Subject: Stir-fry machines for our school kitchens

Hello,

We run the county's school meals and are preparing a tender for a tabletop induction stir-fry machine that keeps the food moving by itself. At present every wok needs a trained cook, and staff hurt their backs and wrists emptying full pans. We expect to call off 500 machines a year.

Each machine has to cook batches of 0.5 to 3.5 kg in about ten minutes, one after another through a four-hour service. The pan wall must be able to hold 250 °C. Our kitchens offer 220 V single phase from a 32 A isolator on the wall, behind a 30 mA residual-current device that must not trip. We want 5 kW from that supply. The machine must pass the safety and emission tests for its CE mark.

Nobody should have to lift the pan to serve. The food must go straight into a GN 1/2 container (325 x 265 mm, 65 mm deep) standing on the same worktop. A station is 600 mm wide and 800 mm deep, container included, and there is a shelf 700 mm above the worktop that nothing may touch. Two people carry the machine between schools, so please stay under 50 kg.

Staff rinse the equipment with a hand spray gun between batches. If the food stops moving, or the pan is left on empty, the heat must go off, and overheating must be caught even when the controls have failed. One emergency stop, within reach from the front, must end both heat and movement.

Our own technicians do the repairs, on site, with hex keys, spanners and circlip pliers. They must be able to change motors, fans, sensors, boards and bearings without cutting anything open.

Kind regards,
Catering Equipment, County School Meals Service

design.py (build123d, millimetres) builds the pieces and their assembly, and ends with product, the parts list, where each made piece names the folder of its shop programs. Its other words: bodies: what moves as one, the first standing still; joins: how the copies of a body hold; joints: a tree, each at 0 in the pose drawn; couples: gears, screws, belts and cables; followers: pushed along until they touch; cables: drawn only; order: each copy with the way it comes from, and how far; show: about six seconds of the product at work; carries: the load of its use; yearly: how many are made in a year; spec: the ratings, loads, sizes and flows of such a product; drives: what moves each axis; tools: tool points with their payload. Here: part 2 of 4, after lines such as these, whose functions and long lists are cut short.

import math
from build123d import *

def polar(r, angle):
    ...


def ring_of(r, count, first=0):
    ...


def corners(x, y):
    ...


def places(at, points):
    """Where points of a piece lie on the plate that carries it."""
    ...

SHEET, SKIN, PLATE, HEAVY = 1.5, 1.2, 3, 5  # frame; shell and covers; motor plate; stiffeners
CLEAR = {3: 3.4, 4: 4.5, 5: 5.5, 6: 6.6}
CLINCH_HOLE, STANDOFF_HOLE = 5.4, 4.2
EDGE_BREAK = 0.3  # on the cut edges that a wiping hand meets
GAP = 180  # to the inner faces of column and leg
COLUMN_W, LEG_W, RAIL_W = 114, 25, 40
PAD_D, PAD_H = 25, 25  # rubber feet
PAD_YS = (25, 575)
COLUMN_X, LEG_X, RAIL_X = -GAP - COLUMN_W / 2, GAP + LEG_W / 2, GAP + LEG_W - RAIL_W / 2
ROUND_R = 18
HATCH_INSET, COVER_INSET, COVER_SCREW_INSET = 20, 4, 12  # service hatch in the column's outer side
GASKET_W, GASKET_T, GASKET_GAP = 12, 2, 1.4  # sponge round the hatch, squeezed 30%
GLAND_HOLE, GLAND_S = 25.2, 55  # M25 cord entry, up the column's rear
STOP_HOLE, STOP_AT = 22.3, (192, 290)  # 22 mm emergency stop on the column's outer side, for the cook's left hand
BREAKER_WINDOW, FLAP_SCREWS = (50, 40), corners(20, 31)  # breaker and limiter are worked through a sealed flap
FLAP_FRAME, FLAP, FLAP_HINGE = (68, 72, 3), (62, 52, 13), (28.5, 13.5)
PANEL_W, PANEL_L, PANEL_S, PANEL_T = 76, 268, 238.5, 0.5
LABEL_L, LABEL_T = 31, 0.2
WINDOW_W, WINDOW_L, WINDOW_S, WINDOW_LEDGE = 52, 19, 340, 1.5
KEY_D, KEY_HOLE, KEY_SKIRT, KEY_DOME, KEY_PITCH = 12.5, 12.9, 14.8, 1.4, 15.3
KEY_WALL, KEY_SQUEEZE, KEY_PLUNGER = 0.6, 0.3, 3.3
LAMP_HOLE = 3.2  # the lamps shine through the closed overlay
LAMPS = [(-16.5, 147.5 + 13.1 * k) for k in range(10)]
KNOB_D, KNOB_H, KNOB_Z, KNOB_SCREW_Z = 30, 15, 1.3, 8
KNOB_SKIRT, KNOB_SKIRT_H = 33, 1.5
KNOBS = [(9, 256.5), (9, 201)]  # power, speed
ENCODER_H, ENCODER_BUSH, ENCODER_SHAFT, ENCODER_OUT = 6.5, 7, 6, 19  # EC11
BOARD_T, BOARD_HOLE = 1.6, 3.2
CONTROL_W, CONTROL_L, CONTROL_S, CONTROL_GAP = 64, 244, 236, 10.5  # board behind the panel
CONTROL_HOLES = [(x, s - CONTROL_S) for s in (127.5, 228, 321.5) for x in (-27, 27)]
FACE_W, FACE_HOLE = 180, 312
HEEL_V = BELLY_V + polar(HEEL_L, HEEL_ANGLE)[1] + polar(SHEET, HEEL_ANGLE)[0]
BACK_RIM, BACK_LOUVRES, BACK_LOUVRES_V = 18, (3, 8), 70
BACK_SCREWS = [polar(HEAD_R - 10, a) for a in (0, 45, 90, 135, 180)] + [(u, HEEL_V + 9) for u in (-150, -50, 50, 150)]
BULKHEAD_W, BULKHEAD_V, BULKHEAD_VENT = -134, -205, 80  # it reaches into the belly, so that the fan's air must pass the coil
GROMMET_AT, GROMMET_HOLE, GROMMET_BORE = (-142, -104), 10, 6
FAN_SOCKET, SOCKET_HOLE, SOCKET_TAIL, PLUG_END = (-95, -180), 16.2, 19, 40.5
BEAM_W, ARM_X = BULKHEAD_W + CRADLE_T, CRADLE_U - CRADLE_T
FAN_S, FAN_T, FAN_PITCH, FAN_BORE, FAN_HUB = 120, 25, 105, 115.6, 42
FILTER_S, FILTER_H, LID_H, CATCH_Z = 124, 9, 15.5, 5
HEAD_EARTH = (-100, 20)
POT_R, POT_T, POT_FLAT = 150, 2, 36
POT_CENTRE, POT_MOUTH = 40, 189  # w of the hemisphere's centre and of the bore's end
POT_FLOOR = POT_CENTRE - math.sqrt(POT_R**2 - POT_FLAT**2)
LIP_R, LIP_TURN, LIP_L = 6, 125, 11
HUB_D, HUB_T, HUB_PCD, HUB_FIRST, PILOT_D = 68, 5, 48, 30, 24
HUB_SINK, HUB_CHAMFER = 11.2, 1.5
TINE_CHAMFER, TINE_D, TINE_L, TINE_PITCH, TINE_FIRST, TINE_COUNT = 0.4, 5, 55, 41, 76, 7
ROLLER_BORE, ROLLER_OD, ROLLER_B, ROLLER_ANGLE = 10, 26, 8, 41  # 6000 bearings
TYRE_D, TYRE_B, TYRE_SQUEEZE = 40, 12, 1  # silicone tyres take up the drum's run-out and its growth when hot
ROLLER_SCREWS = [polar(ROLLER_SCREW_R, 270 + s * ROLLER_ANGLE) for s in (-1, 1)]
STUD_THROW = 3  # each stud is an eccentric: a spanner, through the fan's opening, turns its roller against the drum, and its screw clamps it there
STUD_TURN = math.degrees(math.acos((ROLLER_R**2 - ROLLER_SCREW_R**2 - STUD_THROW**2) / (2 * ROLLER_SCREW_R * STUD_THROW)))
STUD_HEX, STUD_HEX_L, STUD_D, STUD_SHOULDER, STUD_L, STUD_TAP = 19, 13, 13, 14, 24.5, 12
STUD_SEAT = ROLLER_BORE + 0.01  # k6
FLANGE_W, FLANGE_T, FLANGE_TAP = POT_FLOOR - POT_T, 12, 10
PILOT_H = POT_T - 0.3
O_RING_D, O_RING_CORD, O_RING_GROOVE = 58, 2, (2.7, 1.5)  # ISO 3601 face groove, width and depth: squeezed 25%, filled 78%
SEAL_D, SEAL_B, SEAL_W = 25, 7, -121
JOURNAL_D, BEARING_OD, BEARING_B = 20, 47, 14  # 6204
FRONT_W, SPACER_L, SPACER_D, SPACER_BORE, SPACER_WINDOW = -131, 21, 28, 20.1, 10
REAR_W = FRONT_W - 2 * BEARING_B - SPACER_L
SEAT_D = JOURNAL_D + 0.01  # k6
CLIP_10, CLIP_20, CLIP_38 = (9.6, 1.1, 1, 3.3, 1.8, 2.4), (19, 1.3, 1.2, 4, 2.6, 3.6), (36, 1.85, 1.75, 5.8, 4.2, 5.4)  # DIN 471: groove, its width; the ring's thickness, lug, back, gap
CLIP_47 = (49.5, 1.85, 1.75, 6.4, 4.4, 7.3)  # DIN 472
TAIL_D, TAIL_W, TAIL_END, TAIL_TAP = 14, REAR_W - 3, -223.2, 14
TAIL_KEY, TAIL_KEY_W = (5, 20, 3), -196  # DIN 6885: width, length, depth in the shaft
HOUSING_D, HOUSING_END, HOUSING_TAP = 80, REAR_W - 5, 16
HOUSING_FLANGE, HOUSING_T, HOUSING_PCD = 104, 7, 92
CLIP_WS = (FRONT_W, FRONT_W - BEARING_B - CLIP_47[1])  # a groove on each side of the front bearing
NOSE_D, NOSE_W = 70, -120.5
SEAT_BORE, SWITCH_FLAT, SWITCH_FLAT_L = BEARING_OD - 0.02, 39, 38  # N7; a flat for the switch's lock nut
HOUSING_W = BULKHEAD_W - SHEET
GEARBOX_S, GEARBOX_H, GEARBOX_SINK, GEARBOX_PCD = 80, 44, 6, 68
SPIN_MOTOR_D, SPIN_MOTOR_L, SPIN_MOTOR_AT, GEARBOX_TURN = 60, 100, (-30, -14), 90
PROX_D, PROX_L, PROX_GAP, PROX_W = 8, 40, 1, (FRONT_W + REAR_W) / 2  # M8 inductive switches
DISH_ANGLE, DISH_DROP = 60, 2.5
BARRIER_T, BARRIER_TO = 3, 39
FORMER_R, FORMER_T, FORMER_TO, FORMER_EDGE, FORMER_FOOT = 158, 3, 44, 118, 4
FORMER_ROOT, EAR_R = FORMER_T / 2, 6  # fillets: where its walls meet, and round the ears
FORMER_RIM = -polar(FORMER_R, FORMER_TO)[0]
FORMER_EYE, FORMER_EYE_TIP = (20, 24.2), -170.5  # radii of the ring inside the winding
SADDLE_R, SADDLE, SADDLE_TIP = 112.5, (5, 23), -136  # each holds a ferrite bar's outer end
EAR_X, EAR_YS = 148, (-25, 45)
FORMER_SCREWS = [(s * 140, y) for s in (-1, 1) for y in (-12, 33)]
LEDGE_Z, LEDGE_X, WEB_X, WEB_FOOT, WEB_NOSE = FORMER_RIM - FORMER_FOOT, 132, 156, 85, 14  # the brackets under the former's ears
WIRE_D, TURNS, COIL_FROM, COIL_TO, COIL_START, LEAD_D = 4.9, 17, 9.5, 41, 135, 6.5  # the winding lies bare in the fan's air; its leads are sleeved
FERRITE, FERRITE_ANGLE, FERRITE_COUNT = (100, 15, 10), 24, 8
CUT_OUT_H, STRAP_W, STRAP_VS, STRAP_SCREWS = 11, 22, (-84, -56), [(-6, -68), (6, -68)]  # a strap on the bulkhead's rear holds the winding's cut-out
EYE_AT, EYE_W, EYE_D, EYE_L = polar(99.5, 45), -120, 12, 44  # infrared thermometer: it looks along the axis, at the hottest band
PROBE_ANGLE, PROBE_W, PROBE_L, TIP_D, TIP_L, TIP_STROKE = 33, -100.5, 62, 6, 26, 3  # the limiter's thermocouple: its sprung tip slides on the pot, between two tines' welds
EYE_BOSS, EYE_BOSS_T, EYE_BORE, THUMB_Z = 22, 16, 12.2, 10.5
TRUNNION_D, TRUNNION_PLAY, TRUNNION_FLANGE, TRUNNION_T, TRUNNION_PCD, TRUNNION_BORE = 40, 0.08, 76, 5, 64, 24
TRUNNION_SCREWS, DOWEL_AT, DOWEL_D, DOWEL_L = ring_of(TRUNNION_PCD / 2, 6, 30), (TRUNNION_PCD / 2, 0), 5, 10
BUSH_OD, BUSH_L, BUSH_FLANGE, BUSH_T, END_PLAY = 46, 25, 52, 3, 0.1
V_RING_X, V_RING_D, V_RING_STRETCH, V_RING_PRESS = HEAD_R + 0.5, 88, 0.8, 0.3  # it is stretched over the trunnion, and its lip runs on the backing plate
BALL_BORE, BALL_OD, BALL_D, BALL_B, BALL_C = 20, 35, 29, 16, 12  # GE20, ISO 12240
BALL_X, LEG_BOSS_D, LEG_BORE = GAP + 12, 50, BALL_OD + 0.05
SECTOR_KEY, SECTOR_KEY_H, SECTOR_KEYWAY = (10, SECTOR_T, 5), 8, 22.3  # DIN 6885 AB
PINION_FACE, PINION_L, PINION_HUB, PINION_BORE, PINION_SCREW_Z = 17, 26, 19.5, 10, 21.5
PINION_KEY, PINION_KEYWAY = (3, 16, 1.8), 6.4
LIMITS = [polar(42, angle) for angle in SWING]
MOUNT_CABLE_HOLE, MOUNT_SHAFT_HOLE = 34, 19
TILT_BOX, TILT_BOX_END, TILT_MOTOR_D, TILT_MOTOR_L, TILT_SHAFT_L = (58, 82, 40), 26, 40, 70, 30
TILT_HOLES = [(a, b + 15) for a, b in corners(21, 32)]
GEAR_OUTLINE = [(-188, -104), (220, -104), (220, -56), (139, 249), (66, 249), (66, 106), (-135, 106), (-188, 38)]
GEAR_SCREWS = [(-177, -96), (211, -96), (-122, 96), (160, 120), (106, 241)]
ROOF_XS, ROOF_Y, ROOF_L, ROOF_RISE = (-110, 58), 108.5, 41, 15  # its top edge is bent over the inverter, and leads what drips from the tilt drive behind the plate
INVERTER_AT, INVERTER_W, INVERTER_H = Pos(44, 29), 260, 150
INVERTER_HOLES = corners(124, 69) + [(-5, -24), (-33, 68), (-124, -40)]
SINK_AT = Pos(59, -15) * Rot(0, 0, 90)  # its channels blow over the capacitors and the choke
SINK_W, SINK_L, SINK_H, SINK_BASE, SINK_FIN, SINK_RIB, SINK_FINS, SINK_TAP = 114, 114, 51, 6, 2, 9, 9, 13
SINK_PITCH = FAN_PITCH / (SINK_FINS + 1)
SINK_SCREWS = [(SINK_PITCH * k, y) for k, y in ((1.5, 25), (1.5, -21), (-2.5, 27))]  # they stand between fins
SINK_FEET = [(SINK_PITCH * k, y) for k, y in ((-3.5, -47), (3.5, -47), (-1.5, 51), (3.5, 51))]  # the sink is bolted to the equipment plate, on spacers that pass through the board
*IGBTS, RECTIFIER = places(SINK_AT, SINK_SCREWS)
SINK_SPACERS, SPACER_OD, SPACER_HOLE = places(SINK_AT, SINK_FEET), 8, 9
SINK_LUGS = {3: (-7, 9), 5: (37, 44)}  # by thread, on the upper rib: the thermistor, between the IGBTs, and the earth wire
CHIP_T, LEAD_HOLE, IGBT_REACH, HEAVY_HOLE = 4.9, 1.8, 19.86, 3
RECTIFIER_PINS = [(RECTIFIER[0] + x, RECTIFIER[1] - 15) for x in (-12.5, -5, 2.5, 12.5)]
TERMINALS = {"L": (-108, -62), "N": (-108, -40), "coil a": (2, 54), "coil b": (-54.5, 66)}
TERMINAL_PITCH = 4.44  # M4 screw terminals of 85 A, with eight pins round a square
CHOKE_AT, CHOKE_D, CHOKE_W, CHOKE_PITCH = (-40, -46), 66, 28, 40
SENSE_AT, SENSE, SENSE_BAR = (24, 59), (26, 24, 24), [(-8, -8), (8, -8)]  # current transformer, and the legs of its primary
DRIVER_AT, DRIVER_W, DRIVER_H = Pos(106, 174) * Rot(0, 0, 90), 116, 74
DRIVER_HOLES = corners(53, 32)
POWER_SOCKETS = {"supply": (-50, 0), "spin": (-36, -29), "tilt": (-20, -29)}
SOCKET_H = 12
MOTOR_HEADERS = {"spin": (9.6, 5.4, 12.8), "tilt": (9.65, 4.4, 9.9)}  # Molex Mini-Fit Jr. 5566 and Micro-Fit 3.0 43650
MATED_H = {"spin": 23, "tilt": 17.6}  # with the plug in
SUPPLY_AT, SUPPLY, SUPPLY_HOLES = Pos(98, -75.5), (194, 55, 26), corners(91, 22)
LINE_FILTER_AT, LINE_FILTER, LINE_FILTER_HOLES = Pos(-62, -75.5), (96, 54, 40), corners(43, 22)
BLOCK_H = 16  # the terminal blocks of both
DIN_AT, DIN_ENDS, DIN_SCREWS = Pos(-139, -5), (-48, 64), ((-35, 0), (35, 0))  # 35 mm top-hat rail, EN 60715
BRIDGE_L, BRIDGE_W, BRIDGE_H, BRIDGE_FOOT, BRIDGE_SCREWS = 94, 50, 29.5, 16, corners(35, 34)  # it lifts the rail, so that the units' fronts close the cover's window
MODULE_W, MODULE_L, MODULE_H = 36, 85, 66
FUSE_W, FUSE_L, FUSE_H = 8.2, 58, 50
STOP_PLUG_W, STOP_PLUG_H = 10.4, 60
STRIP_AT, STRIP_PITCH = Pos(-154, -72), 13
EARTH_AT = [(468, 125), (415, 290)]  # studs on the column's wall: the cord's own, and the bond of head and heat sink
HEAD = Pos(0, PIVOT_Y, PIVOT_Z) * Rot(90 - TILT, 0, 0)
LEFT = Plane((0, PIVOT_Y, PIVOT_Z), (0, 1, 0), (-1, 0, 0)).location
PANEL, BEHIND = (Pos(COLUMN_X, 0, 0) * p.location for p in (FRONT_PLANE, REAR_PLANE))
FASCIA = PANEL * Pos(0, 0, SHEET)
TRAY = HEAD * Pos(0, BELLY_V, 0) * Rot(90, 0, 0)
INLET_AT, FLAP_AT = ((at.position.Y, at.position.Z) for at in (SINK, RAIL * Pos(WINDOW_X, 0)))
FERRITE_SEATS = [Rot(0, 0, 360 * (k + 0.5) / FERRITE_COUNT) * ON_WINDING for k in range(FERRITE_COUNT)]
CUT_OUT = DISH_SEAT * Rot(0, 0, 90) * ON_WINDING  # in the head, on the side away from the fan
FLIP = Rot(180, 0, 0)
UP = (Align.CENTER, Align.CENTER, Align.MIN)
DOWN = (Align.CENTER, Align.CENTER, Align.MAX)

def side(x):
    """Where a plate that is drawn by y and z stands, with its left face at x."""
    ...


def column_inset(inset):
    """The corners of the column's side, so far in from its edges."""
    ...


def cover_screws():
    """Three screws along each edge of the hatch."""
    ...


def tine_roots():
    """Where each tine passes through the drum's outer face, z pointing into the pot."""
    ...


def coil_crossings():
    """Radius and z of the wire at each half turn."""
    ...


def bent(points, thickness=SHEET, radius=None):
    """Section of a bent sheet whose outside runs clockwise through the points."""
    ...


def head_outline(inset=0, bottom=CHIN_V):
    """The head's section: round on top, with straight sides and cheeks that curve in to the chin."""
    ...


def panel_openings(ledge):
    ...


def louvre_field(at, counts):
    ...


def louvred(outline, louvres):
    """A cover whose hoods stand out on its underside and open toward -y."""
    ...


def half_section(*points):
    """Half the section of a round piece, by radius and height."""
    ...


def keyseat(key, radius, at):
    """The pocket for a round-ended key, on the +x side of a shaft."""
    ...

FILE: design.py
def make_back_frame():
    with BuildPart() as frame:
        with BuildSketch():
            add(head_outline(SKIN + 0.05, HEEL_V))
            add(head_outline(BACK_RIM, HEEL_V + BACK_RIM), mode=Mode.SUBTRACT)
            with Locations(*BACK_SCREWS):
                Circle(CLINCH_HOLE / 2, mode=Mode.SUBTRACT)
        extrude(amount=SHEET, dir=(0, 0, 1))
    return frame.part


def back_cover_outline():
    with BuildSketch() as outline:
        add(head_outline(0, HEEL_V))
        with Locations(*BACK_SCREWS):
            Circle(CLEAR[4] / 2, mode=Mode.SUBTRACT)
    return outline.sketch


def back_louvres():
    return louvre_field((0, BACK_LOUVRES_V), BACK_LOUVRES)


def make_back_cover():
    return louvred(back_cover_outline(), back_louvres())


def make_sensor_boss():
    """A thumb screw holds the sensor, which slides out to be wiped."""
    with BuildPart() as boss:
        Cylinder(EYE_BOSS / 2, EYE_BOSS_T, align=UP)
        Hole(EYE_BORE / 2)
        chamfer(boss.edges().filter_by(GeomType.CIRCLE).group_by(SortBy.RADIUS)[0].sort_by(Axis.Z)[-1], 0.5)
        with Locations(Location((0, 0, THUMB_Z), (0, 90, 0))):
            Cylinder(2, EYE_BOSS, align=UP, mode=Mode.SUBTRACT)  # M4
    return boss.part


def make_roller_stud():
    seat, groove = STUD_SEAT / 2, STUD_SHOULDER + ROLLER_B
    with BuildPart() as stud:
        revolve(half_section((0, 0), (STUD_D / 2, 0), (STUD_D / 2, STUD_SHOULDER), (seat, STUD_SHOULDER), (seat, groove), (CLIP_10[0] / 2, groove), (CLIP_10[0] / 2, groove + CLIP_10[1]), (seat, groove + CLIP_10[1]), (seat, STUD_L - 0.4), (seat - 0.4, STUD_L), (0, STUD_L)), Axis.Z)
        with BuildSketch():
            RegularPolygon(STUD_HEX / 2, 6, major_radius=False)
        extrude(amount=STUD_HEX_L)
        with Locations((-STUD_THROW, 0)):
            Hole(2.5, STUD_TAP)  # M5
    return stud.part


# ---- Drum and spindle


def drum_profile():
    """The pot's inside, from the pilot hole over the rolled lip."""
    with BuildLine() as inside:
        Line((PILOT_D / 2, POT_FLOOR), (POT_FLAT, POT_FLOOR))
        RadiusArc((POT_FLAT, POT_FLOOR), (POT_R, POT_CENTRE), -POT_R)
        Line((POT_R, POT_CENTRE), (POT_R, POT_MOUTH))
        curl = JernArc((POT_R, POT_MOUTH), (0, 1), LIP_R, -LIP_TURN)
        PolarLine(curl @ 1, LIP_L, direction=curl % 1)
    return inside.edges()


def make_drum():
    with BuildPart() as drum:
        with BuildSketch(Plane.XZ) as wall:
            with BuildLine():
                add(drum_profile())
                offset(amount=POT_T, side=Side.RIGHT, kind=Kind.INTERSECTION)
            make_face()
            chamfer(wall.vertices().sort_by_distance(drum_profile()[-1] @ 1)[:2], EDGE_BREAK)
        revolve(axis=Axis.Z)
        with Locations(*ring_of(HUB_PCD / 2, 6, HUB_FIRST)):
            Hole(CLEAR[5] / 2)
        with Locations(*tine_roots()):
            Cylinder(TINE_D / 2, 4 * POT_T, mode=Mode.SUBTRACT)
    return drum.part


def make_tine():
    with BuildPart() as tine:
        Cylinder(TINE_D / 2, TINE_L, align=UP)
        chamfer(tine.edges().filter_by(GeomType.CIRCLE), TINE_CHAMFER)
    return tine.part


def make_hub_plate():
    with BuildPart() as plate:
        Cylinder(HUB_D / 2, HUB_T, align=UP)
        chamfer(plate.edges().group_by(Axis.Z)[-1], HUB_CHAMFER)
        with Locations(*[(x, y, HUB_T) for x, y in ring_of(HUB_PCD / 2, 6, HUB_FIRST)]):
            CounterSinkHole(CLEAR[5] / 2, HUB_SINK / 2, counter_sink_angle=90)
    return plate.part


def shaft_steps():
    """The drum shaft's outline by radius and w, from the tail to the flange."""
    tail, seat, land, back = TAIL_D / 2 - 0.01, SEAT_D / 2, SEAL_D / 2, FLANGE_W - FLANGE_T
    return [(tail - 0.8, TAIL_END), (tail, TAIL_END + 0.8), (tail, TAIL_W), (seat - 0.4, TAIL_W), (seat, TAIL_W + 0.4), (seat, FRONT_W), (land - 0.5, FRONT_W), (land, FRONT_W + 1.5), (land, back), (HUB_D / 2, back), (HUB_D / 2, FLANGE_W)]


def make_drum_shaft():
    pilot, top = PILOT_D / 2 - 0.1, FLANGE_W + PILOT_H
    with BuildPart() as shaft:
        revolve(half_section((0, TAIL_END), *shaft_steps(), (pilot, FLANGE_W), (pilot, top - 0.5), (pilot - 0.5, top), (0, top)), Axis.Z)
        revolve(half_section((CLIP_20[0] / 2, REAR_W), (SEAL_D, REAR_W), (SEAL_D, REAR_W - CLIP_20[1]), (CLIP_20[0] / 2, REAR_W - CLIP_20[1])), Axis.Z, mode=Mode.SUBTRACT)
        extrude(keyseat(TAIL_KEY, TAIL_D / 2, TAIL_KEY_W), 10, mode=Mode.SUBTRACT)
        with BuildSketch(Plane.XY.offset(FLANGE_W)):
            Circle(O_RING_D / 2 + O_RING_GROOVE[0])
            Circle(O_RING_D / 2, mode=Mode.SUBTRACT)
        extrude(amount=-O_RING_GROOVE[1], mode=Mode.SUBTRACT)
        with Locations(*[(x, y, FLANGE_W) for x, y in ring_of(HUB_PCD / 2, 6, HUB_FIRST)]):
            Hole(2.5, FLANGE_TAP)  # M5, blind, so that nothing leaks past the O-ring
        with Locations((0, 0, TAIL_END)):
            Hole(2.5, TAIL_TAP)  # M5, for the washer at the shaft's end
    return shaft.part


def make_bearing_spacer():
    """Its four windows pass the spin switch."""
    with BuildPart() as spacer:
        Cylinder(SPACER_D / 2, SPACER_L, align=UP)
        Hole(SPACER_BORE / 2)
        chamfer(spacer.edges().filter_by(GeomType.CIRCLE).group_by(SortBy.RADIUS)[0].sort_by(Axis.Z)[-1], 0.5)
        with Locations((0, 0, SPACER_L / 2)):
            for turn in ((90, 0, 0), (0, 90, 0)):
                Cylinder(SPACER_WINDOW / 2, 2 * SPACER_D, rotation=turn, mode=Mode.SUBTRACT)
    return spacer.part


def make_bearing_housing():
    bore, nose, groove, back = SEAT_BORE / 2, NOSE_D / 2, CLIP_47[0] / 2, HOUSING_W - HOUSING_T
    with BuildPart() as housing:
        revolve(half_section((bore + 0.5, HOUSING_END), (HOUSING_D / 2, HOUSING_END), (HOUSING_D / 2, back), (HOUSING_FLANGE / 2, back), (HOUSING_FLANGE / 2, HOUSING_W), (nose, HOUSING_W), (nose, NOSE_W - 1), (nose - 1, NOSE_W),
                             (bore + 0.5, NOSE_W), (bore, NOSE_W - 0.5), (bore, HOUSING_END + 0.5)), Axis.Z)
        with Locations(*[(0, 0, w) for w in CLIP_WS]):
            Cylinder(groove, CLIP_47[1], align=UP, mode=Mode.SUBTRACT)
        with Locations(*[(x, y, HOUSING_W) for x, y in ring_of(HOUSING_PCD / 2, 4, 45)]):
            Hole(CLEAR[5] / 2, HOUSING_T)
        with Locations(*[(x, y, HOUSING_END) for x, y in ring_of(GEARBOX_PCD / 2, 4, 45)]):
            Hole(2.5, HOUSING_TAP)  # M5, for the gearmotor
        with Locations(Location((0, 0, PROX_W), (-90, 0, 0))):
            Cylinder(PROX_D / 2, HOUSING_D, align=UP, mode=Mode.SUBTRACT)  # M8 x 1, for the switch
        with Locations((0, SWITCH_FLAT, HOUSING_END)):
            Box(HOUSING_D, 2, SWITCH_FLAT_L, align=(Align.CENTER, Align.MIN, Align.MIN), mode=Mode.SUBTRACT)
    return housing.part


# ---- Induction coil


def former_hollow(radius):
    """A ball's cap below the former's rim."""
    with BuildPart() as cap:
        with BuildSketch(Plane.XZ):
            Circle(radius)
            with Locations((0, FORMER_RIM)):
                Rectangle(radius, radius, align=(Align.MIN, Align.MAX), mode=Mode.INTERSECT)
        revolve(axis=Axis.Z)
    return cap.part


def make_coil_former():
    inner, outer = FORMER_EYE
    with BuildPart() as former:
        with BuildSketch(Plane.XY.offset(FORMER_RIM)) as rim:
            Circle(FORMER_EDGE)
            with Locations((0, sum(EAR_YS) / 2)):
                Rectangle(2 * EAR_X, EAR_YS[1] - EAR_YS[0])
            fillet(rim.vertices().filter_by(lambda v: abs(v.Y) > 1), EAR_R)
        extrude(amount=-FORMER_FOOT, taper=2)
        add(former_hollow(FORMER_R + FORMER_T))
        fillet(former.edges().filter_by_position(Axis.Z, LEDGE_Z - 0.01, LEDGE_Z + 0.01).filter_by(lambda e: math.hypot((e @ 0.5).X, (e @ 0.5).Y) < SADDLE_R), FORMER_T)
        revolve(half_section((inner, -FORMER_R), (inner + 0.4, FORMER_EYE_TIP), (outer - 0.4, FORMER_EYE_TIP), (outer, -FORMER_R)), Axis.Z)
        fillet(former.edges(Select.NEW), FORMER_ROOT)
        with BuildSketch(Plane.XY.offset(LEDGE_Z + 1)), PolarLocations(SADDLE_R, FERRITE_COUNT, 180 / FERRITE_COUNT):
            RectangleRounded(*SADDLE, FORMER_ROOT)
        extrude(amount=SADDLE_TIP - LEDGE_Z - 1, taper=1.5)
        fillet(former.edges(Select.NEW), FORMER_ROOT)
        with Locations(*FERRITE_SEATS):
            Box(FERRITE[0] + 12, FERRITE[1] + 0.6, FERRITE[2], align=UP, mode=Mode.SUBTRACT)
        add(former_hollow(FORMER_R), mode=Mode.SUBTRACT)
        with Locations(*FORMER_SCREWS):
            Hole(CLEAR[4] / 2)
    return former.part


def make_heat_barrier():
    with BuildPart() as barrier:
        with BuildSketch(Plane.XZ):
            Circle(FORMER_R)
            Circle(FORMER_R - BARRIER_T, mode=Mode.SUBTRACT)
            with Locations((0, -polar(FORMER_R, BARRIER_TO)[0])):
                Rectangle(FORMER_R, FORMER_R, align=(Align.MIN, Align.MAX), mode=Mode.INTERSECT)
        revolve(axis=Axis.Z)
    return barrier.part


def coil_bracket(hand):
    """A ledge under one of the former's ears, on a web that is welded to the bulkhead."""
    top, (front, rear) = LEDGE_Z - 2 * SHEET, EAR_YS
    lean = polar(1, DISH_ANGLE)
    root = Vector((POT_CENTRE - BULKHEAD_W + lean[0] * top) / lean[1], top)
    with BuildPart() as bracket:
        with BuildSketch(Plane.XZ.offset(-rear)):
            add(bent([(LEDGE_X, LEDGE_Z), (WEB_X, LEDGE_Z), (WEB_X, LEDGE_Z - WEB_NOSE)]))
        extrude(amount=rear - front)
        with BuildSketch(Plane.YZ.offset(WEB_X)):
            Polygon((front, top), (front, LEDGE_Z - WEB_NOSE), root - Vector(lean) * WEB_FOOT, root, align=None)
        extrude(amount=-SHEET)
        with Locations(*FORMER_SCREWS[2:]):
            Hole(CLINCH_HOLE / 2)
        if hand < 0:
            mirror(about=Plane.YZ, mode=Mode.REPLACE)
    return bracket.part


def make_left_coil_bracket():
    return coil_bracket(-1)


def make_right_coil_bracket():
    return coil_bracket(1)


def make_coil_strap():
    """It reaches through the bulkhead's lowest vent and presses the cut-out, whose tabs stand in its window, on the winding.
    It is drawn as mounted: it is bent 1 mm closer to the winding, and springs back by that when its screws are tight."""
    seat = CUT_OUT * Pos(0, 0, CUT_OUT_H)
    ends = [(seat * Pos(x, 0, 0)).position for x in (8, -9)]
    with BuildPart() as strap:
        with BuildSketch(Plane.YZ):
            add(bent([(end.Y, end.Z) for end in ends] + [(v, HOUSING_W) for v in STRAP_VS], SKIN))
        extrude(amount=STRAP_W / 2, both=True)
        with Locations(seat):
            Box(8, 13, 4, mode=Mode.SUBTRACT)
        with Locations(*[(u, v, HOUSING_W) for u, v in STRAP_SCREWS]):
            Hole(CLEAR[4] / 2)
    return strap.part


def make_coil():
    """Half turns of growing radius that climb the former."""
    crossings = coil_crossings()
    with BuildPart() as coil:
        with BuildLine() as path:
            for k, ((r0, z0), (r1, z1)) in enumerate(zip(crossings, crossings[1:])):
                hand = (-1) ** k
                TangentArc((hand * r0, 0, z0), (-hand * r1, 0, z1), tangent=(0, hand, 0))
        with BuildSketch(Plane.XZ), Locations(crossings[0]):
            Circle(WIRE_D / 2)
        sweep(path=path.wire(), clean=False)
    return coil.part


# ---- Controls and electrics


def panel_face(ledge):
    with BuildSketch() as face:
        with Locations((0, PANEL_S)):
            RectangleRounded(PANEL_W, PANEL_L, 3)
        add(panel_openings(ledge), mode=Mode.SUBTRACT)
    return face.sketch


def make_panel():
    with BuildPart() as panel:
        extrude(panel_face(-0.1), PANEL_T)
    return panel.part


def make_panel_plate():
    """It carries keys, window and board as one module, which is built on the bench and goes in from the front."""
    with BuildPart() as plate:
        extrude(panel_face(WINDOW_LEDGE), SHEET)
        with Locations(*LAMPS):
            Hole(LAMP_HOLE / 2)
        with Locations(*places(Pos(0, CONTROL_S), CONTROL_HOLES)):
            Hole(STANDOFF_HOLE / 2)
    return plate.part


def make_label():
    with BuildPart() as label:
        with BuildSketch():
            RectangleRounded(PANEL_W, LABEL_L, 1)
        extrude(amount=LABEL_T)
    return label.part


def make_display_window():
    with BuildPart() as window:
        with BuildSketch():
            RectangleRounded(WINDOW_W, WINDOW_L, 1.5)
        extrude(amount=PANEL_T)
    return window.part


def key_inside():
    """The hollow under a key: a plunger over the switch, and a thin skirt that springs."""
    skirt, roof = KEY_SKIRT / 2 - KEY_WALL, CONTROL_GAP - 1.5
    return [(0, KEY_PLUNGER), (1.8, KEY_PLUNGER), (2, roof), (skirt - 0.2, roof), (skirt, 0)]


def make_key():
    face, shoulder = CONTROL_GAP + SHEET + PANEL_T + 0.4, CONTROL_GAP + KEY_SQUEEZE  # the shoulder presses on the sheet's inside
    with BuildPart() as key:
        with BuildSketch(Plane.XZ):
            with BuildLine():
                Polyline((0, face + KEY_DOME), *key_inside(), (KEY_SKIRT / 2, 0), (KEY_SKIRT / 2 - 0.2, shoulder), (KEY_D / 2, shoulder), (KEY_D / 2 - 0.05, face))
                TangentArc((0, face + KEY_DOME), (KEY_D / 2 - 0.05, face), tangent=(1, 0))
            make_face()
        revolve(axis=Axis.Z)
    return key.part


def knob_skirt():
    return [(KNOB_SKIRT / 2, 0), (KNOB_SKIRT / 2, KNOB_SKIRT_H), (KNOB_D / 2, KNOB_SKIRT_H + (KNOB_SKIRT - KNOB_D) / 2)]


def make_knob():
    with BuildPart() as knob:
        Cylinder(KNOB_D / 2, KNOB_H, align=UP)
        chamfer(knob.edges().group_by(Axis.Z)[-1], 0.6)
        revolve(half_section((0, 0), *knob_skirt(), (0, knob_skirt()[-1][1])), Axis.Z)
        Hole(ENCODER_SHAFT / 2 + 0.05, KNOB_H - 2)
        Hole(ENCODER_BUSH / 2 + 1, 2)
        with Locations(Location((0, 0, KNOB_SCREW_Z), (90, 0, 0))):
            Cylinder(2, KNOB_D, align=UP, mode=Mode.SUBTRACT)  # M4 set screw
    return knob.part


def standoff_places():
    return places(INVERTER_AT, INVERTER_HOLES) + places(DRIVER_AT, DRIVER_HOLES)


def supply_screws():
    return places(SUPPLY_AT, SUPPLY_HOLES) + places(LINE_FILTER_AT, LINE_FILTER_HOLES)


def bridge_screws():
    return places(DIN_AT, BRIDGE_SCREWS)


def strip_screws():
    return places(STRIP_AT, [(0, s * STRIP_PITCH / 2) for s in (-1, 1)])


def make_equipment_plate():
    reach, rise = polar(ROOF_L, ROOF_RISE)
    with BuildPart() as plate:
        with BuildSketch() as outline:
            Polygon(*GEAR_OUTLINE, align=None)
            fillet(outline.vertices(), 6)
            with Locations(*GEAR_SCREWS):
                Circle(CLEAR[5] / 2, mode=Mode.SUBTRACT)
            with Locations(*standoff_places()):
                Circle(STANDOFF_HOLE / 2, mode=Mode.SUBTRACT)
            with Locations(*supply_screws(), *bridge_screws(), *strip_screws()):
                Circle(CLINCH_HOLE / 2, mode=Mode.SUBTRACT)
            with Locations(*places(INVERTER_AT, SINK_SPACERS)):
                Circle(CLEAR[4] / 2, mode=Mode.SUBTRACT)
        extrude(amount=-SHEET)
        with BuildSketch(Plane.YZ.offset(ROOF_XS[0])):
            add(bent([(ROOF_Y + rise, reach - SHEET), (ROOF_Y, -SHEET), (ROOF_Y - 5, -SHEET)]))
        extrude(amount=ROOF_XS[1] - ROOF_XS[0])
    return plate.part


def make_rail_bridge():
    half = [(BRIDGE_W / 2, BRIDGE_H), (BRIDGE_W / 2, SHEET), (BRIDGE_W / 2 + BRIDGE_FOOT, SHEET)]
    with BuildPart() as bridge:
        with BuildSketch(Plane.YZ):
            add(bent([(-y, z) for y, z in half[::-1]] + half, radius=[SHEET, 2 * SHEET, 2 * SHEET, SHEET]))
        extrude(amount=BRIDGE_L / 2, both=True)
        with Locations(*DIN_SCREWS):
            Hole(CLINCH_HOLE / 2)
        with Locations(*BRIDGE_SCREWS):
            Hole(CLEAR[4] / 2)
    return bridge.part


def sink_section():
    with BuildSketch() as section:
        Rectangle(SINK_W, SINK_BASE, align=(Align.CENTER, Align.MIN))
        with GridLocations(SINK_PITCH, 0, SINK_FINS, 1):
            Rectangle(SINK_FIN, SINK_H - 1, align=(Align.CENTER, Align.MIN))
        with GridLocations(FAN_PITCH, 0, 2, 1):
            Rectangle(SINK_RIB, SINK_H, align=(Align.CENTER, Align.MIN))
    return section.sketch


def sink_lug(d):
    return Pos(SINK_W / 2, *SINK_LUGS[d]) * Rot(0, 90, 0)

def make_heat_sink():
    with BuildPart() as sink:
        with BuildSketch(Plane.XZ):
            add(sink_section())
        extrude(amount=SINK_L / 2, both=True)
        with Locations(*[(x, y, SINK_H) for x, y in corners(FAN_PITCH / 2, FAN_PITCH / 2)]):
            Hole(2, SINK_TAP)  # M4, for the fan
        with Locations(*SINK_SCREWS):
            Hole(1.5, SINK_BASE)  # M3
        with Locations(*SINK_FEET):
            Hole(2, SINK_BASE)  # M4
        for d in SINK_LUGS:
            with Locations(sink_lug(d)):
                Hole(d / 2, SINK_RIB)
    return sink.part


def board(width, length, holes, *leads):
    """leads: the larger holes for parts' legs, each kind as its length, width and places."""
    with BuildPart() as plate:
        with BuildSketch():
            RectangleRounded(width, length, 2)
            for long, wide, places in ((BOARD_HOLE, BOARD_HOLE, holes), *leads):
                with Locations(*places):
                    SlotOverall(long, wide, mode=Mode.SUBTRACT) if long > wide else Circle(wide / 2, mode=Mode.SUBTRACT)
        extrude(amount=BOARD_T)
    return plate.part


def make_control_board():
    return board(CONTROL_W, CONTROL_L, CONTROL_HOLES, (2.8, 1.5, [(x, s - CONTROL_S + y) for x, s in KNOBS for y in (-5.6, 5.6)]))


def make_driver_board():
    return board(DRIVER_W, DRIVER_H, DRIVER_HOLES, (1.7, 1.7, [(x + pin, y) for x, y in POWER_SOCKETS.values() for pin in (-1.98, 1.98)]))


def make_inverter_board():
    return board(INVERTER_W, INVERTER_H, INVERTER_HOLES + places(SINK_AT, SINK_SCREWS), (4.3, 4.3, TERMINALS.values()), (SPACER_HOLE, SPACER_HOLE, SINK_SPACERS),
                 (1.85, 1.85, [(x + a, y + b) for x, y in TERMINALS.values() for a, b in corners(TERMINAL_PITCH, TERMINAL_PITCH) + ring_of(TERMINAL_PITCH, 4)]),
                 (LEAD_HOLE, LEAD_HOLE, RECTIFIER_PINS + [(x + pin, y + IGBT_REACH) for x, y in IGBTS for pin in (-5.45, 0, 5.45)]),
                 (HEAVY_HOLE, HEAVY_HOLE, places(Pos(*SENSE_AT), SENSE_BAR) + places(Pos(*CHOKE_AT), ring_of(CHOKE_PITCH / 2, 2))))


# ---- Bought parts


def shank(d, length, top=0):
    return [(0, -length), (0.4 * d, -length), (d / 2, 0.1 * d - length), (d / 2, top)]


def socket_screw(outline, key, depth):
    with BuildPart() as screw:
        revolve(half_section(*outline), Axis.Z)
        with BuildSketch(Plane.XY.offset(outline[-1][1])):
            RegularPolygon(key / 2, 6, major_radius=False)
        extrude(amount=-depth, mode=Mode.SUBTRACT)
    return screw.part


def make_cap_screw(d, length):
    r, key = {3: (2.75, 2.5), 4: (3.5, 3), 5: (4.25, 4), 6: (5, 5)}[d]
    return socket_screw([*shank(d, length), (r, 0), (r, 0.9 * d), (r - 0.1 * d, d), (0, d)], key, 0.55 * d)


def make_button_screw(d, length):
    r, h, key = {3: (2.85, 1.65, 2), 4: (3.8, 2.2, 2.5), 5: (4.75, 2.75, 3), 6: (5.25, 3.3, 4)}[d]
    return socket_screw([*shank(d, length), (r, 0), (r, 0.15 * h), (0.9 * r, 0.42 * h), (0.7 * r, 0.76 * h), (0.46 * r, h), (0, h)], key, 0.6 * h)


def make_countersunk_screw(d, length):
    return socket_screw([*shank(d, length, -0.62 * d), (1.12 * d, 0), (0, 0)], d - 2, 0.4 * d)


def make_dowel():
    r = DOWEL_D / 2
    return make_round((0, 0), (r - 0.5, 0), (r, 0.5), (r, DOWEL_L - 0.5), (r - 0.5, DOWEL_L), (0, DOWEL_L))


def make_set_screw(d, length):
    return socket_screw([*shank(d, length), (0, 0)], d / 2, 2.3)


def make_nut(d, across, height):
    with BuildPart() as nut:
        with BuildSketch():
            RegularPolygon(across / 2, 6, major_radius=False)
            Circle(d / 2, mode=Mode.SUBTRACT)
        extrude(amount=height)
    return nut.part


def make_ring(bore, outside, width):
    with BuildPart() as ring:
        Cylinder(outside / 2, width, align=UP)
        Hole(bore / 2)
    return ring.part


def make_bearing_ring(bore, outside, width, outer):
    with BuildPart() as ring:
        add(make_ring(bore, outside, width))
        fillet(ring.edges().filter_by(GeomType.CIRCLE).group_by(SortBy.RADIUS)[outer], 0.6)
    return ring.part


def make_round(*outline):
    with BuildPart() as part:
        revolve(half_section(*outline), Axis.Z)
    return part.part


def make_clinch_nut():
    return make_round((2, -0.9), (CLINCH_HOLE / 2, -0.9), (CLINCH_HOLE / 2, 0), (3.95, 0), (3.95, 2), (2, 2))


def make_weld_stud(d, length):
    return make_round((0, 0), (d / 2 + 0.75, 0), (d / 2 + 0.75, 0.8), (d / 2, 0.8), (d / 2, length - 0.5), (d / 2 - 0.5, length), (0, length))


def make_tapped_stud(d, outside, length):
    return make_round((0, 0), (outside / 2 + 0.75, 0), (outside / 2 + 0.75, 0.8), (outside / 2, 0.8), (outside / 2, length), (d / 2, length), (d / 2, 2), (0, 2))


def make_rubber_foot():
    return make_round((0, -PAD_H), (PAD_D / 2 - 2, -PAD_H), (PAD_D / 2, 0), (3.5, 0), (3.5, -1.5), (2.5, -1.5), (2.5, -13), (0, -13))


def make_bush():
    r = TRUNNION_D / 2
    return make_round((r, BUSH_T - BUSH_L), (BUSH_OD / 2 - 0.6, BUSH_T - BUSH_L), (BUSH_OD / 2, BUSH_T - BUSH_L + 0.6), (BUSH_OD / 2, 0), (BUSH_FLANGE / 2, 0), (BUSH_FLANGE / 2, BUSH_T), (r + 0.6, BUSH_T), (r, BUSH_T - 0.6))


def make_ball_inner_ring():
    with BuildPart() as ring:
        Sphere(BALL_D / 2)
        Cylinder(BALL_D, BALL_B, mode=Mode.INTERSECT)
        Hole(BALL_BORE / 2)
    return ring.part


def make_ball_outer_ring():
    with BuildPart() as ring:
        Cylinder(BALL_OD / 2, BALL_C)
        chamfer(ring.edges().filter_by(GeomType.CIRCLE), 0.5)
        Sphere(BALL_D / 2 + 0.03, mode=Mode.SUBTRACT)
    return ring.part


def make_leg_plug():
    r = LEG_BORE / 2
    return make_round((0, 1.5), (r + 1.5, 1.5), (r + 2.5, 0), (r + 0.45, 0), (r + 0.45, -4), (r - 0.5, -5.5), (r - 2.5, -5.5), (r - 2.5, 0), (0, 0))


def make_tyre():
    with BuildPart() as tyre:
        add(make_ring(ROLLER_OD, TYRE_D, TYRE_B))
        fillet(tyre.edges().filter_by(GeomType.CIRCLE).group_by(SortBy.RADIUS)[-1], 1.5)
    return tyre.part


def make_hatch_gasket():
    with BuildPart() as gasket:
        with BuildSketch() as strip:
            Polygon(*column_inset(COVER_SCREW_INSET - GASKET_W / 2), align=None)
            fillet(strip.vertices(), ROUND_R - COVER_SCREW_INSET + GASKET_W / 2)
            Polygon(*column_inset(COVER_SCREW_INSET + GASKET_W / 2), align=None, mode=Mode.SUBTRACT)
            with Locations(*cover_screws()):
                Circle(CLEAR[4] / 2, mode=Mode.SUBTRACT)
        extrude(amount=GASKET_T, dir=(0, 0, -1))
    return gasket.part


def make_shaft_seal():
    r, outer = SEAL_D / 2, BEARING_OD / 2
    return make_round((r + 1.5, 0), (outer, 0), (outer, SEAL_B), (outer - 2, SEAL_B), (outer - 2, 2), (r + 2.5, 2), (r + 2.5, SEAL_B - 0.5), (r + 1.5, SEAL_B - 0.5), (r, SEAL_B - 1.5), (r, SEAL_B - 2.2), (r + 1.5, 2))


def make_o_ring():
    with BuildPart() as ring:
        Torus((O_RING_D + O_RING_CORD) / 2, O_RING_CORD / 2)
    return ring.part


def make_v_ring():
    r, outer, lip = TRUNNION_FLANGE / 2 - V_RING_STRETCH, V_RING_D / 2, GAP + SHEET + V_RING_PRESS - V_RING_X
    return make_round((r, 0), (outer, 0), (outer - 3, 3.5), (r + 2, 4), (outer - 0.5, lip - 0.8), (outer - 1.2, lip), (r, 4.5))


def make_shaft_clip(sizes):
    groove, _, thickness, lug, back, gap = sizes
    inner, across = groove / 2, gap / 2 + 2
    with BuildPart() as ring:
        with BuildSketch() as flat:
            with Locations((0, 0.2 * back)):
                Circle(inner + 0.8 * back)
            with Locations((-across, -0.6 * inner), (across, -0.6 * inner)):
                Rectangle(4, inner + lug, align=(Align.CENTER, Align.MAX))
            Circle(inner + lug, mode=Mode.INTERSECT)
            Circle(inner, mode=Mode.SUBTRACT)
            Rectangle(gap, inner + 2 * lug, align=(Align.CENTER, Align.MAX), mode=Mode.SUBTRACT)
            fillet(flat.vertices(), 0.15 * back)
            with Locations(*[(s * across, -math.sqrt((inner + lug - 2) ** 2 - across**2)) for s in (-1, 1)]):
                Circle(1, mode=Mode.SUBTRACT)  # for the pliers
        extrude(amount=thickness)
    return ring.part


def make_bore_clip():
    groove, _, thickness, lug, back, gap = CLIP_47
    outer, hole = groove / 2, 2.5
    reach, across = outer - lug + hole, gap / 2 + hole
    turn = math.asin(across / reach)
    with BuildPart() as ring:
        with BuildSketch() as flat:
            Circle(outer + back)
            with Locations((0, -0.2 * back)):
                Circle(outer - 0.8 * back, mode=Mode.SUBTRACT)
            with Locations(Rot(0, 0, math.degrees(turn))), Locations((-gap / 4, -outer)):
                Rectangle(2 * hole + gap / 2, 2 * lug)
            mirror(about=Plane.YZ)
            Circle(outer, mode=Mode.INTERSECT)
            Rectangle(gap, 2 * outer, align=(Align.CENTER, Align.MAX), mode=Mode.SUBTRACT)
            fillet(flat.vertices(), 0.2 * back)
            with Locations(*[(s * across, -reach * math.cos(turn)) for s in (-1, 1)]):
                Circle(hole / 2, mode=Mode.SUBTRACT)  # for the pliers
        extrude(amount=thickness)
    return ring.part


def make_parallel_key(sizes):
    width, length, _ = sizes
    with BuildPart() as bar:
        with BuildSketch():
            SlotOverall(length, width)
        extrude(amount=width)
        chamfer(bar.edges().group_by(Axis.Z)[0] + bar.edges().group_by(Axis.Z)[-1], 0.3 if width > 4 else 0.2)
    return bar.part


def make_sector_key():
    """Round at one end and square at the other."""
    width, length, _ = SECTOR_KEY
    with BuildPart() as bar:
        with BuildSketch():
            SlotOverall(length, width)
            Rectangle(length / 2, width, align=(Align.MAX, Align.CENTER))
        extrude(amount=SECTOR_KEY_H)
        chamfer(bar.edges().group_by(Axis.Z)[0] + bar.edges().group_by(Axis.Z)[-1], 0.4)
    return bar.part


def make_grommet():
    r, hole = GROMMET_BORE / 2, GROMMET_HOLE / 2
    return make_round((r, -1.5), (hole + 1.5, -1.5), (hole + 1.5, 0), (hole, 0), (hole, SHEET), (hole + 1.5, SHEET), (hole + 1.5, SHEET + 1.5), (r, SHEET + 1.5))


def make_spin_gearmotor():
    """Worm gearbox with a hollow output; the motor lies across the shaft."""
    with BuildPart() as case:
        with BuildSketch():
            RectangleRounded(GEARBOX_S, GEARBOX_S, 12)
        extrude(amount=-GEARBOX_H)
        Cylinder(SEAT_BORE / 2 - 0.03, 1.5, align=UP)  # pilot
        with BuildSketch(Plane.XZ.offset(GEARBOX_S / 2 + 3)), Locations(SPIN_MOTOR_AT):
            Circle(SPIN_MOTOR_D / 2)
        extrude(amount=SPIN_MOTOR_L)
        chamfer(case.faces().sort_by(Axis.Y)[0].edges(), 4)
        with BuildSketch(Plane.XZ.offset(GEARBOX_S / 2 + 3)), Locations((SPIN_MOTOR_AT[0] - 6, SPIN_MOTOR_AT[1])):
            Circle(12)
        extrude(amount=-GEARBOX_S + 5)  # the worm's barrel
        Hole(12.55)
        with Locations(Plane.XY.offset(-GEARBOX_H).rotated((180, 0, 0))), Locations(*ring_of(GEARBOX_PCD / 2, 4, 45)):
            CounterBoreHole(CLEAR[5] / 2, 4.75, GEARBOX_SINK)
    return case.part


def make_spin_output():
    with BuildPart() as sleeve:
        Cylinder(12.5, GEARBOX_H, align=DOWN)
        Hole(TAIL_D / 2)
        with Locations((0, 0, -GEARBOX_H)):
            Hole(10.5, GEARBOX_SINK)
        Box(TAIL_D / 2 + 2.3, TAIL_KEY[0], GEARBOX_H, align=(Align.MIN, Align.CENTER, Align.MAX), mode=Mode.SUBTRACT)
    return sleeve.part


def make_tilt_gearmotor():
    width, length, height = TILT_BOX
    with BuildPart() as case:
        with BuildSketch(), Locations((0, length / 2 - TILT_BOX_END)):
            RectangleRounded(width, length, 6)
        extrude(amount=height)
        with BuildSketch(Plane.XZ.offset(TILT_BOX_END - length)), Locations((0, height / 2)):
            Circle(TILT_MOTOR_D / 2 - 0.5)
        extrude(amount=-TILT_MOTOR_L)
        chamfer(case.faces().sort_by(Axis.Y)[-1].edges(), 2)
        Cylinder(MOUNT_SHAFT_HOLE / 2 - 0.1, PLATE - 1, align=DOWN)  # pilot
        Hole(PINION_BORE / 2 + 0.03, height - 4)
        with Locations(*TILT_HOLES):
            Hole(2.5, 10)
    return case.part


def make_tilt_output():
    with BuildPart() as shaft:
        with Locations((0, 0, -TILT_SHAFT_L)):
            Cylinder(PINION_BORE / 2 - 0.01, TILT_SHAFT_L + TILT_BOX[2] - 4.1, align=UP)
        chamfer(shaft.edges().group_by(Axis.Z)[0], 0.5)
        extrude(keyseat(PINION_KEY, PINION_BORE / 2, 11 - TILT_SHAFT_L), 5, mode=Mode.SUBTRACT)
    return shaft.part


def make_probe(d, length):
    """A threaded barrel that senses at z = 0, with its lead's outlet behind."""
    return make_round((0, 0), (d / 2 - 0.4, 0), (d / 2, 0.4), (d / 2, length - 3), (2.5, length - 3), (2, length), (0, length))


def make_pot_probe():
    with BuildPart() as barrel:
        add(make_probe(EYE_D, PROBE_L))
        Hole(TIP_D / 2 + 0.04, TIP_L)
    return barrel.part


def make_probe_tip():
    with BuildPart() as tip:
        Cylinder(TIP_D / 2, TIP_L, align=UP)
        Sphere(TIP_D / 2)
    return tip.part


def make_thumb_screw():
    with BuildPart() as screw:
        revolve(half_section(*shank(4, 10), (7.6, 0), (8, 0.4), (8, 3.1), (7.6, 3.5), (0, 3.5)), Axis.Z)
    return screw.part


def make_head_socket():
    """M12, IEC 61076-2: the plug comes from +z."""
    return make_round((0, -SOCKET_TAIL), (4, -SOCKET_TAIL), (4, -15), (8, -15), (8, 0), (10, 0), (10, 4), (6, 4), (6, -5), (0, -5))


def make_head_plug():
    return make_round((0, -4.5), (6, -4.5), (6, 4), (7.5, 4), (7.5, 30), (4.5, PLUG_END), (0, PLUG_END))


def make_fan_frame():
    with BuildPart() as frame:
        with BuildSketch(Plane.XY, Plane.XY.offset(FAN_T - 4)):
            RectangleRounded(FAN_S, FAN_S, 6)
        extrude(amount=4)
        Cylinder(FAN_S / 2 - 0.2, FAN_T, align=UP)
        Hole(FAN_BORE / 2)
        Cylinder(FAN_HUB / 2, 3.4, align=UP)
        for angle in (0, 90):
            Box(FAN_BORE + 1, 4.4, 3.4, rotation=(0, 0, angle), align=UP)
        with Locations(*corners(FAN_PITCH / 2, FAN_PITCH / 2)):
            Cylinder(4.5, FAN_T, align=UP)
            Hole(2.15)
    return frame.part


def make_fan_guard():
    with BuildPart() as guard:
        with BuildSketch():
            for r in range(58, 9, -8):
                Circle(r)
                Circle(r - 1.5, mode=Mode.SUBTRACT)
            for angle in (45, 135):
                Rectangle(FAN_PITCH * math.sqrt(2), 3, rotation=angle)
            with Locations(*corners(FAN_PITCH / 2, FAN_PITCH / 2)):
                Circle(4.5)
                Circle(CLEAR[4] / 2, mode=Mode.SUBTRACT)
        extrude(amount=SHEET)
    return guard.part


def make_filter_frame():
    """Its rings keep fingers out while lid and mat are off."""
    with BuildPart() as frame:
        with BuildSketch():
            RectangleRounded(FILTER_S, FILTER_S, 4)
        extrude(amount=FILTER_H)
        offset(amount=-SHEET, openings=frame.faces().sort_by(Axis.Z)[-1])
        with BuildSketch():
            for r in range(57, 8, -8):
                Circle(r)
                Circle(r - 6, mode=Mode.SUBTRACT)
            for angle in (45, 135):
                Rectangle(FILTER_S, 3, rotation=angle, mode=Mode.SUBTRACT)
            with Locations(*corners(FAN_PITCH / 2, FAN_PITCH / 2)):
                Circle(CLEAR[4] / 2)
        extrude(amount=SHEET, mode=Mode.SUBTRACT)
        with BuildSketch(Plane.XZ):  # the lid's catches
            Polygon((FILTER_S / 2, CATCH_Z), (FILTER_S / 2 + 0.6, CATCH_Z), (FILTER_S / 2, CATCH_Z + 3), align=None)
            mirror(about=Plane.YZ)
        extrude(amount=10, both=True)
    return frame.part


def make_filter_lid():
    """It snaps over the frame; its slats open toward -y."""
    inside, slat = FILTER_S + 0.4, LID_H - FILTER_H
    with BuildPart() as lid:
        with BuildSketch(Plane.XY.offset(1)):
            RectangleRounded(inside + 2 * SHEET, inside + 2 * SHEET, 4 + SHEET)
            RectangleRounded(inside, inside, 4, mode=Mode.SUBTRACT)
        extrude(amount=LID_H - 1)
        with BuildSketch(Plane.YZ), GridLocations(8, 0, 14, 1):
            Polygon((4 - slat - SHEET, LID_H), (4 - SHEET, FILTER_H), (4, FILTER_H), (4 - slat, LID_H), align=None)
        extrude(amount=inside / 2, both=True)
        with Locations((0, 0, CATCH_Z - 0.1)):
            Box(2 * FILTER_S, 21, 3.2, align=UP, mode=Mode.SUBTRACT)
    return lid.part


def make_filter_mat():
    with BuildPart() as mat:
        with BuildSketch() as outline:
            Rectangle(FILTER_S - 2 * SHEET, FILTER_S - 2 * SHEET)
            chamfer(outline.vertices(), 23)
        extrude(amount=FILTER_H - SHEET)
    return mat.part


def make_fan_rotor():
    with BuildPart() as rotor:
        with Locations((0, 0, 3.6)):
            Cylinder(FAN_HUB / 2, FAN_T - 4.2, align=UP)
        with PolarLocations(37, 7), Locations((0, 0, 14)):
            Box(36, 24, 1.2, rotation=(40, 0, 0))
    return rotor.part


def make_encoder_body():
    with BuildPart() as body:
        Box(12, 12, ENCODER_H, align=UP)
        Cylinder(ENCODER_BUSH / 2, ENCODER_H + 7, align=UP)
        with Locations((0, 0, ENCODER_H + 7)):
            Hole(2.55, 10)
    return body.part


def make_encoder_shaft():
    top = ENCODER_H + ENCODER_OUT
    with BuildPart() as shaft:
        revolve(half_section((0, ENCODER_H - 2.9), (2.5, ENCODER_H - 2.9), (2.5, ENCODER_H + 7.3), (ENCODER_SHAFT / 2, ENCODER_H + 7.3), (ENCODER_SHAFT / 2, top), (0, top)), Axis.Z)
        with Locations((0, -1.5, top)):
            Box(ENCODER_SHAFT, ENCODER_SHAFT, 10, align=(Align.CENTER, Align.MAX, Align.MAX), mode=Mode.SUBTRACT)
    return shaft.part


def make_stop_body():
    with BuildPart() as body:
        revolve(half_section((0, -13), (11, -13), (11, 0), (14.75, 0), (14.75, 10), (13.75, 11), (9.15, 11), (9.15, 5), (0, 5)), Axis.Z)
    return body.part


def make_stop_head():
    with BuildPart() as head:
        revolve(half_section((0, 10), (9, 10), (9, 20), (20, 20), (20, 39), (0, 39)), Axis.Z)
        fillet(head.edges().group_by(Axis.Z)[-1].filter_by(GeomType.CIRCLE), 9.5)
    return head.part


def make_stop_nut():
    with BuildPart() as nut:
        with Locations((0, 0, -5)):
            Cylinder(14.5, 6)
            with PolarLocations(14.5, 12):
                Hole(1.45)
            Hole(11)
    return nut.part


def make_stop_contacts():
    with BuildPart() as block:
        with Locations((0, 0, -13)):
            Box(29.5, 29.5, 6, align=DOWN)
            Box(20, 38, 34, align=DOWN)
    return block.part


def make_flap_frame():
    width, height, thickness = FLAP_FRAME
    with BuildPart() as frame:
        with BuildSketch():
            RectangleRounded(width, height, 4)
            RectangleRounded(*BREAKER_WINDOW, 2, mode=Mode.SUBTRACT)
            with Locations(*FLAP_SCREWS):
                Circle(CLEAR[4] / 2, mode=Mode.SUBTRACT)
        extrude(amount=thickness)
        with Locations(*[(x, FLAP_HINGE[0]) for x in (-10.2, 10.2)]):
            Box(4, 4.6, FLAP_HINGE[1] + 2.5, align=UP)
        with Locations((0, *FLAP_HINGE)):
            Cylinder(1.3, width, rotation=(0, 90, 0), mode=Mode.SUBTRACT)
    return frame.part


def make_flap():
    width, height, depth = FLAP
    with BuildPart() as flap:
        with BuildSketch(Plane.XY.offset(FLAP_FRAME[2])):
            RectangleRounded(width, height, 4)
        extrude(amount=depth)
        offset(amount=-2, openings=flap.faces().sort_by(Axis.Z)[0])
        with Locations((0, *FLAP_HINGE)):
            Box(16, 6, 4.6)
            Cylinder(1.2, 24, rotation=(0, 90, 0))
        with Locations((0, -height / 2, FLAP_FRAME[2] + depth)):
            Box(20, 10, 2, align=DOWN)  # for a finger
    return flap.part


def make_gland():
    with BuildPart() as gland:
        with BuildSketch(Plane.XY, Plane.XY.offset(10)):
            RegularPolygon(15, 6, major_radius=False)
        extrude(amount=8)
        revolve(half_section((0, -9), (12.5, -9), (12.5, 0), (14.4, 0), (14.4, 22), (13, 27), (9.7, 30), (0, 30)), Axis.Z)
        Hole(7)
    return gland.part


def make_case(size, holes):
    """A closed case, with a terminal block at each end."""
    length, width, height = size
    with BuildPart() as unit:
        Box(length, width, SHEET, align=UP)
        Box(length - 28, width, height, align=UP)
        Box(length - 2, 28, BLOCK_H, align=UP)
        with Locations(*holes):
            Hole(CLEAR[4] / 2)
    return unit.part


def make_din_rail():
    with BuildPart() as rail:
        with BuildSketch(Plane.YZ.offset(DIN_ENDS[0])):
            Polygon((-17.5, 7.5), (-12.5, 7.5), (-12.5, 1), (12.5, 1), (12.5, 7.5), (17.5, 7.5), (17.5, 6.5), (13.5, 6.5), (13.5, 0), (-13.5, 0), (-13.5, 6.5), (-17.5, 6.5), align=None)
        extrude(amount=DIN_ENDS[1] - DIN_ENDS[0], dir=(1, 0, 0))
        with Locations(*DIN_SCREWS):
            Hole(CLEAR[4] / 2)
    return rail.part


def rail_section(length, shoulder, nose, height):
    """The side of a unit that clips on the rail."""
    with BuildSketch(Plane.YZ) as section:
        with Locations((0, 2)):
            Rectangle(length, shoulder, align=(Align.CENTER, Align.MIN))
            Rectangle(nose, height, align=(Align.CENTER, Align.MIN))
        Rectangle(33.8, 7.5, align=(Align.CENTER, Align.MIN), mode=Mode.SUBTRACT)
        with Locations((0, 7)):
            Rectangle(35, 1, mode=Mode.SUBTRACT)
        with Locations(*[(s * y, 0) for s in (-1, 1) for y in (16.5, 20.5)]):
            Rectangle(2, 22, align=(Align.CENTER, Align.MIN), mode=Mode.SUBTRACT)
        with Locations((-17.2, 4.25), (17.2, 4.25)):
            Rectangle(0.6, 4.5)  # the catches
    return section.sketch


def make_rail_module(lever):
    """A two-pole unit, DIN 43880."""
    with BuildPart() as unit:
        extrude(rail_section(MODULE_L, 48, 45, MODULE_H), MODULE_W / 2 - 0.2, both=True)
        with Locations(*[(x, y, 50) for x, y in corners(9, 33)]):
            Hole(3.2, 8)
        with Locations((0, 6, MODULE_H + 2)):
            Box(30 if lever else 8, 7, 8 if lever else 1, align=UP)
    return unit.part


def make_limiter():
    """A unit of one module, DIN 43880, with its reset button."""
    with BuildPart() as unit:
        extrude(rail_section(MODULE_L, 48, 45, MODULE_H), MODULE_W / 4 - 0.2, both=True)
        with Locations(*[(x, y, 50) for x, y in corners(4.5, 33)]):
            Hole(2, 8)
        with Locations((0, 6, MODULE_H + 2)):
            Cylinder(3, 4, align=UP)
    return unit.part


def make_fuse_terminal():
    """A rail terminal whose hinged carrier holds a 5 x 20 fuse."""
    with BuildPart() as unit:
        extrude(rail_section(FUSE_L, 36, 38, FUSE_H - 2), FUSE_W / 2, both=True)
        with Locations((0, -24, 38), (0, 24, 38)):
            Hole(2.5, 6)
    return unit.part


def make_stop_plug():
    """A rail terminal of two poles, with its plug in."""
    with BuildPart() as unit:
        extrude(rail_section(FUSE_L, 36, 38, 38), STOP_PLUG_W / 2, both=True)
        with Locations((0, 0, 40)):
            Box(STOP_PLUG_W, 20, STOP_PLUG_H - 40, align=UP)
    return unit.part


def make_terminal_strip():
    with BuildPart() as strip:
        Box(9, 3 * STRIP_PITCH - 2, 10, align=UP)
        with GridLocations(0, STRIP_PITCH, 1, 3):
            Box(23, STRIP_PITCH - 3, 10, align=UP)
            with Locations((-7.5, 0), (7.5, 0)):
                Cylinder(3.6, 20, align=UP)
        with GridLocations(0, STRIP_PITCH, 1, 2):
            Hole(2.05)
    return strip.part


def make_block(length, width, height):
    with BuildPart() as block:
        Box(length, width, height, align=UP)
    return block.part


def make_socket(ways, pitch, depth):
    """A keyed header with its plug in."""
    with BuildPart() as socket:
        Box(pitch * (ways + 1), depth, 7, align=UP)
        Box(pitch * (ways + 0.5), depth - 1.5, SOCKET_H, align=UP)
    return socket.part


def make_motor_header(motor):
    """A shrouded, latching header with its plug in."""
    length, depth, height = MOTOR_HEADERS[motor]
    with BuildPart() as header:
        Box(length, depth, height, align=UP)
        Box(length - 1, depth - 0.5, MATED_H[motor], align=UP)
    return header.part


def make_power_terminal():
    with BuildPart() as terminal:
        Box(10, 10, SOCKET_H - 3, align=UP)
        Cylinder(3.5, SOCKET_H, align=UP)
    return terminal.part


def make_chip(width, length, hole_y):
    """A power semiconductor that lies between board and sink, about its screw."""
    with BuildPart() as chip:
        with Locations((0, -hole_y)):
            Box(width, length, CHIP_T, align=UP)
        Hole(1.7)
    return chip.part


def make_choke():
    """A wound ring that stands in a glued base."""
    with BuildPart() as choke:
        with BuildSketch(Plane.XZ), Locations((0, CHOKE_D / 2 + 2)):
            Circle(CHOKE_D / 2)
            Circle(8, mode=Mode.SUBTRACT)
        extrude(amount=CHOKE_W / 2, both=True)
        fillet(choke.edges().filter_by(GeomType.CIRCLE), 7)
        Box(CHOKE_PITCH + 8, CHOKE_W - 2, 5, align=UP)
    return choke.part


def make_thermistor():
    with BuildPart() as lug:
        with BuildSketch():
            Circle(3.5)
            Rectangle(8, 4, align=(Align.MIN, Align.CENTER))
            Circle(1.6, mode=Mode.SUBTRACT)
        extrude(amount=0.6)
        with Locations(Location((5, 0, 2), (0, 90, 0))):
            Cylinder(1.9, 8, align=UP)
    return lug.part


def make_thermostat():
    with BuildPart() as unit:
        Cylinder(7.5, CUT_OUT_H, align=UP)
        with Locations((0, -5, CUT_OUT_H), (0, 5, CUT_OUT_H)):
            Box(6.3, 0.8, 7, align=UP)
    return unit.part


def make_earth_tag():
    with BuildPart() as tag:
        with BuildSketch():
            Circle(5)
            Rectangle(11, 5, align=(Align.MIN, Align.CENTER))
            Circle(2.65, mode=Mode.SUBTRACT)
        extrude(amount=1)
        with Locations(Location((8, 0, 2.5), (0, 90, 0))):
            Cylinder(2.6, 9, align=UP)
    return tag.part


# ---- Assembly

COLUMN_OUT = -GAP - COLUMN_W
COVER_X = COLUMN_OUT - GASKET_GAP - SKIN
PADS = [Pos(x, y, PAD_H) for x in (COLUMN_X, RAIL_X) for y in PAD_YS]
EARTHS = [*[side(-GAP - SHEET) * Pos(*at) * FLIP * Rot(0, 0, turn) for at, turn in zip(EARTH_AT, (90, -90))], HEAD * Pos(*HEAD_EARTH, BEAM_W) * Rot(0, 0, 180)]
ROLLER_SEATS = [HEAD * Pos(*at, FACE_W - SHEET) * Rot(0, 0, 270 + s * (ROLLER_ANGLE + STUD_TURN)) * Pos(STUD_THROW, 0) * FLIP for s, at in zip((-1, 1), ROLLER_SCREWS)]
LIMIT_SEATS = [LEFT * Pos(a, b) for a, b in LIMITS]
KNOB_SEATS = [FASCIA * Pos(x, s, KNOB_Z) for x, s in KNOBS]
STOP, INLET, WINDOW = (Plane((COVER_X, *at), (0, -1, 0), (-1, 0, 0)).location for at in (STOP_AT, INLET_AT, FLAP_AT))
GLAND = BEHIND * Pos(0, GLAND_S)
FILTERS = [TRAY * Pos(0, 0, SHEET), INLET]
SPIN_SWITCH = HEAD * Pos(0, SPACER_D / 2 + PROX_GAP, PROX_W) * Rot(-90, 0, 0)
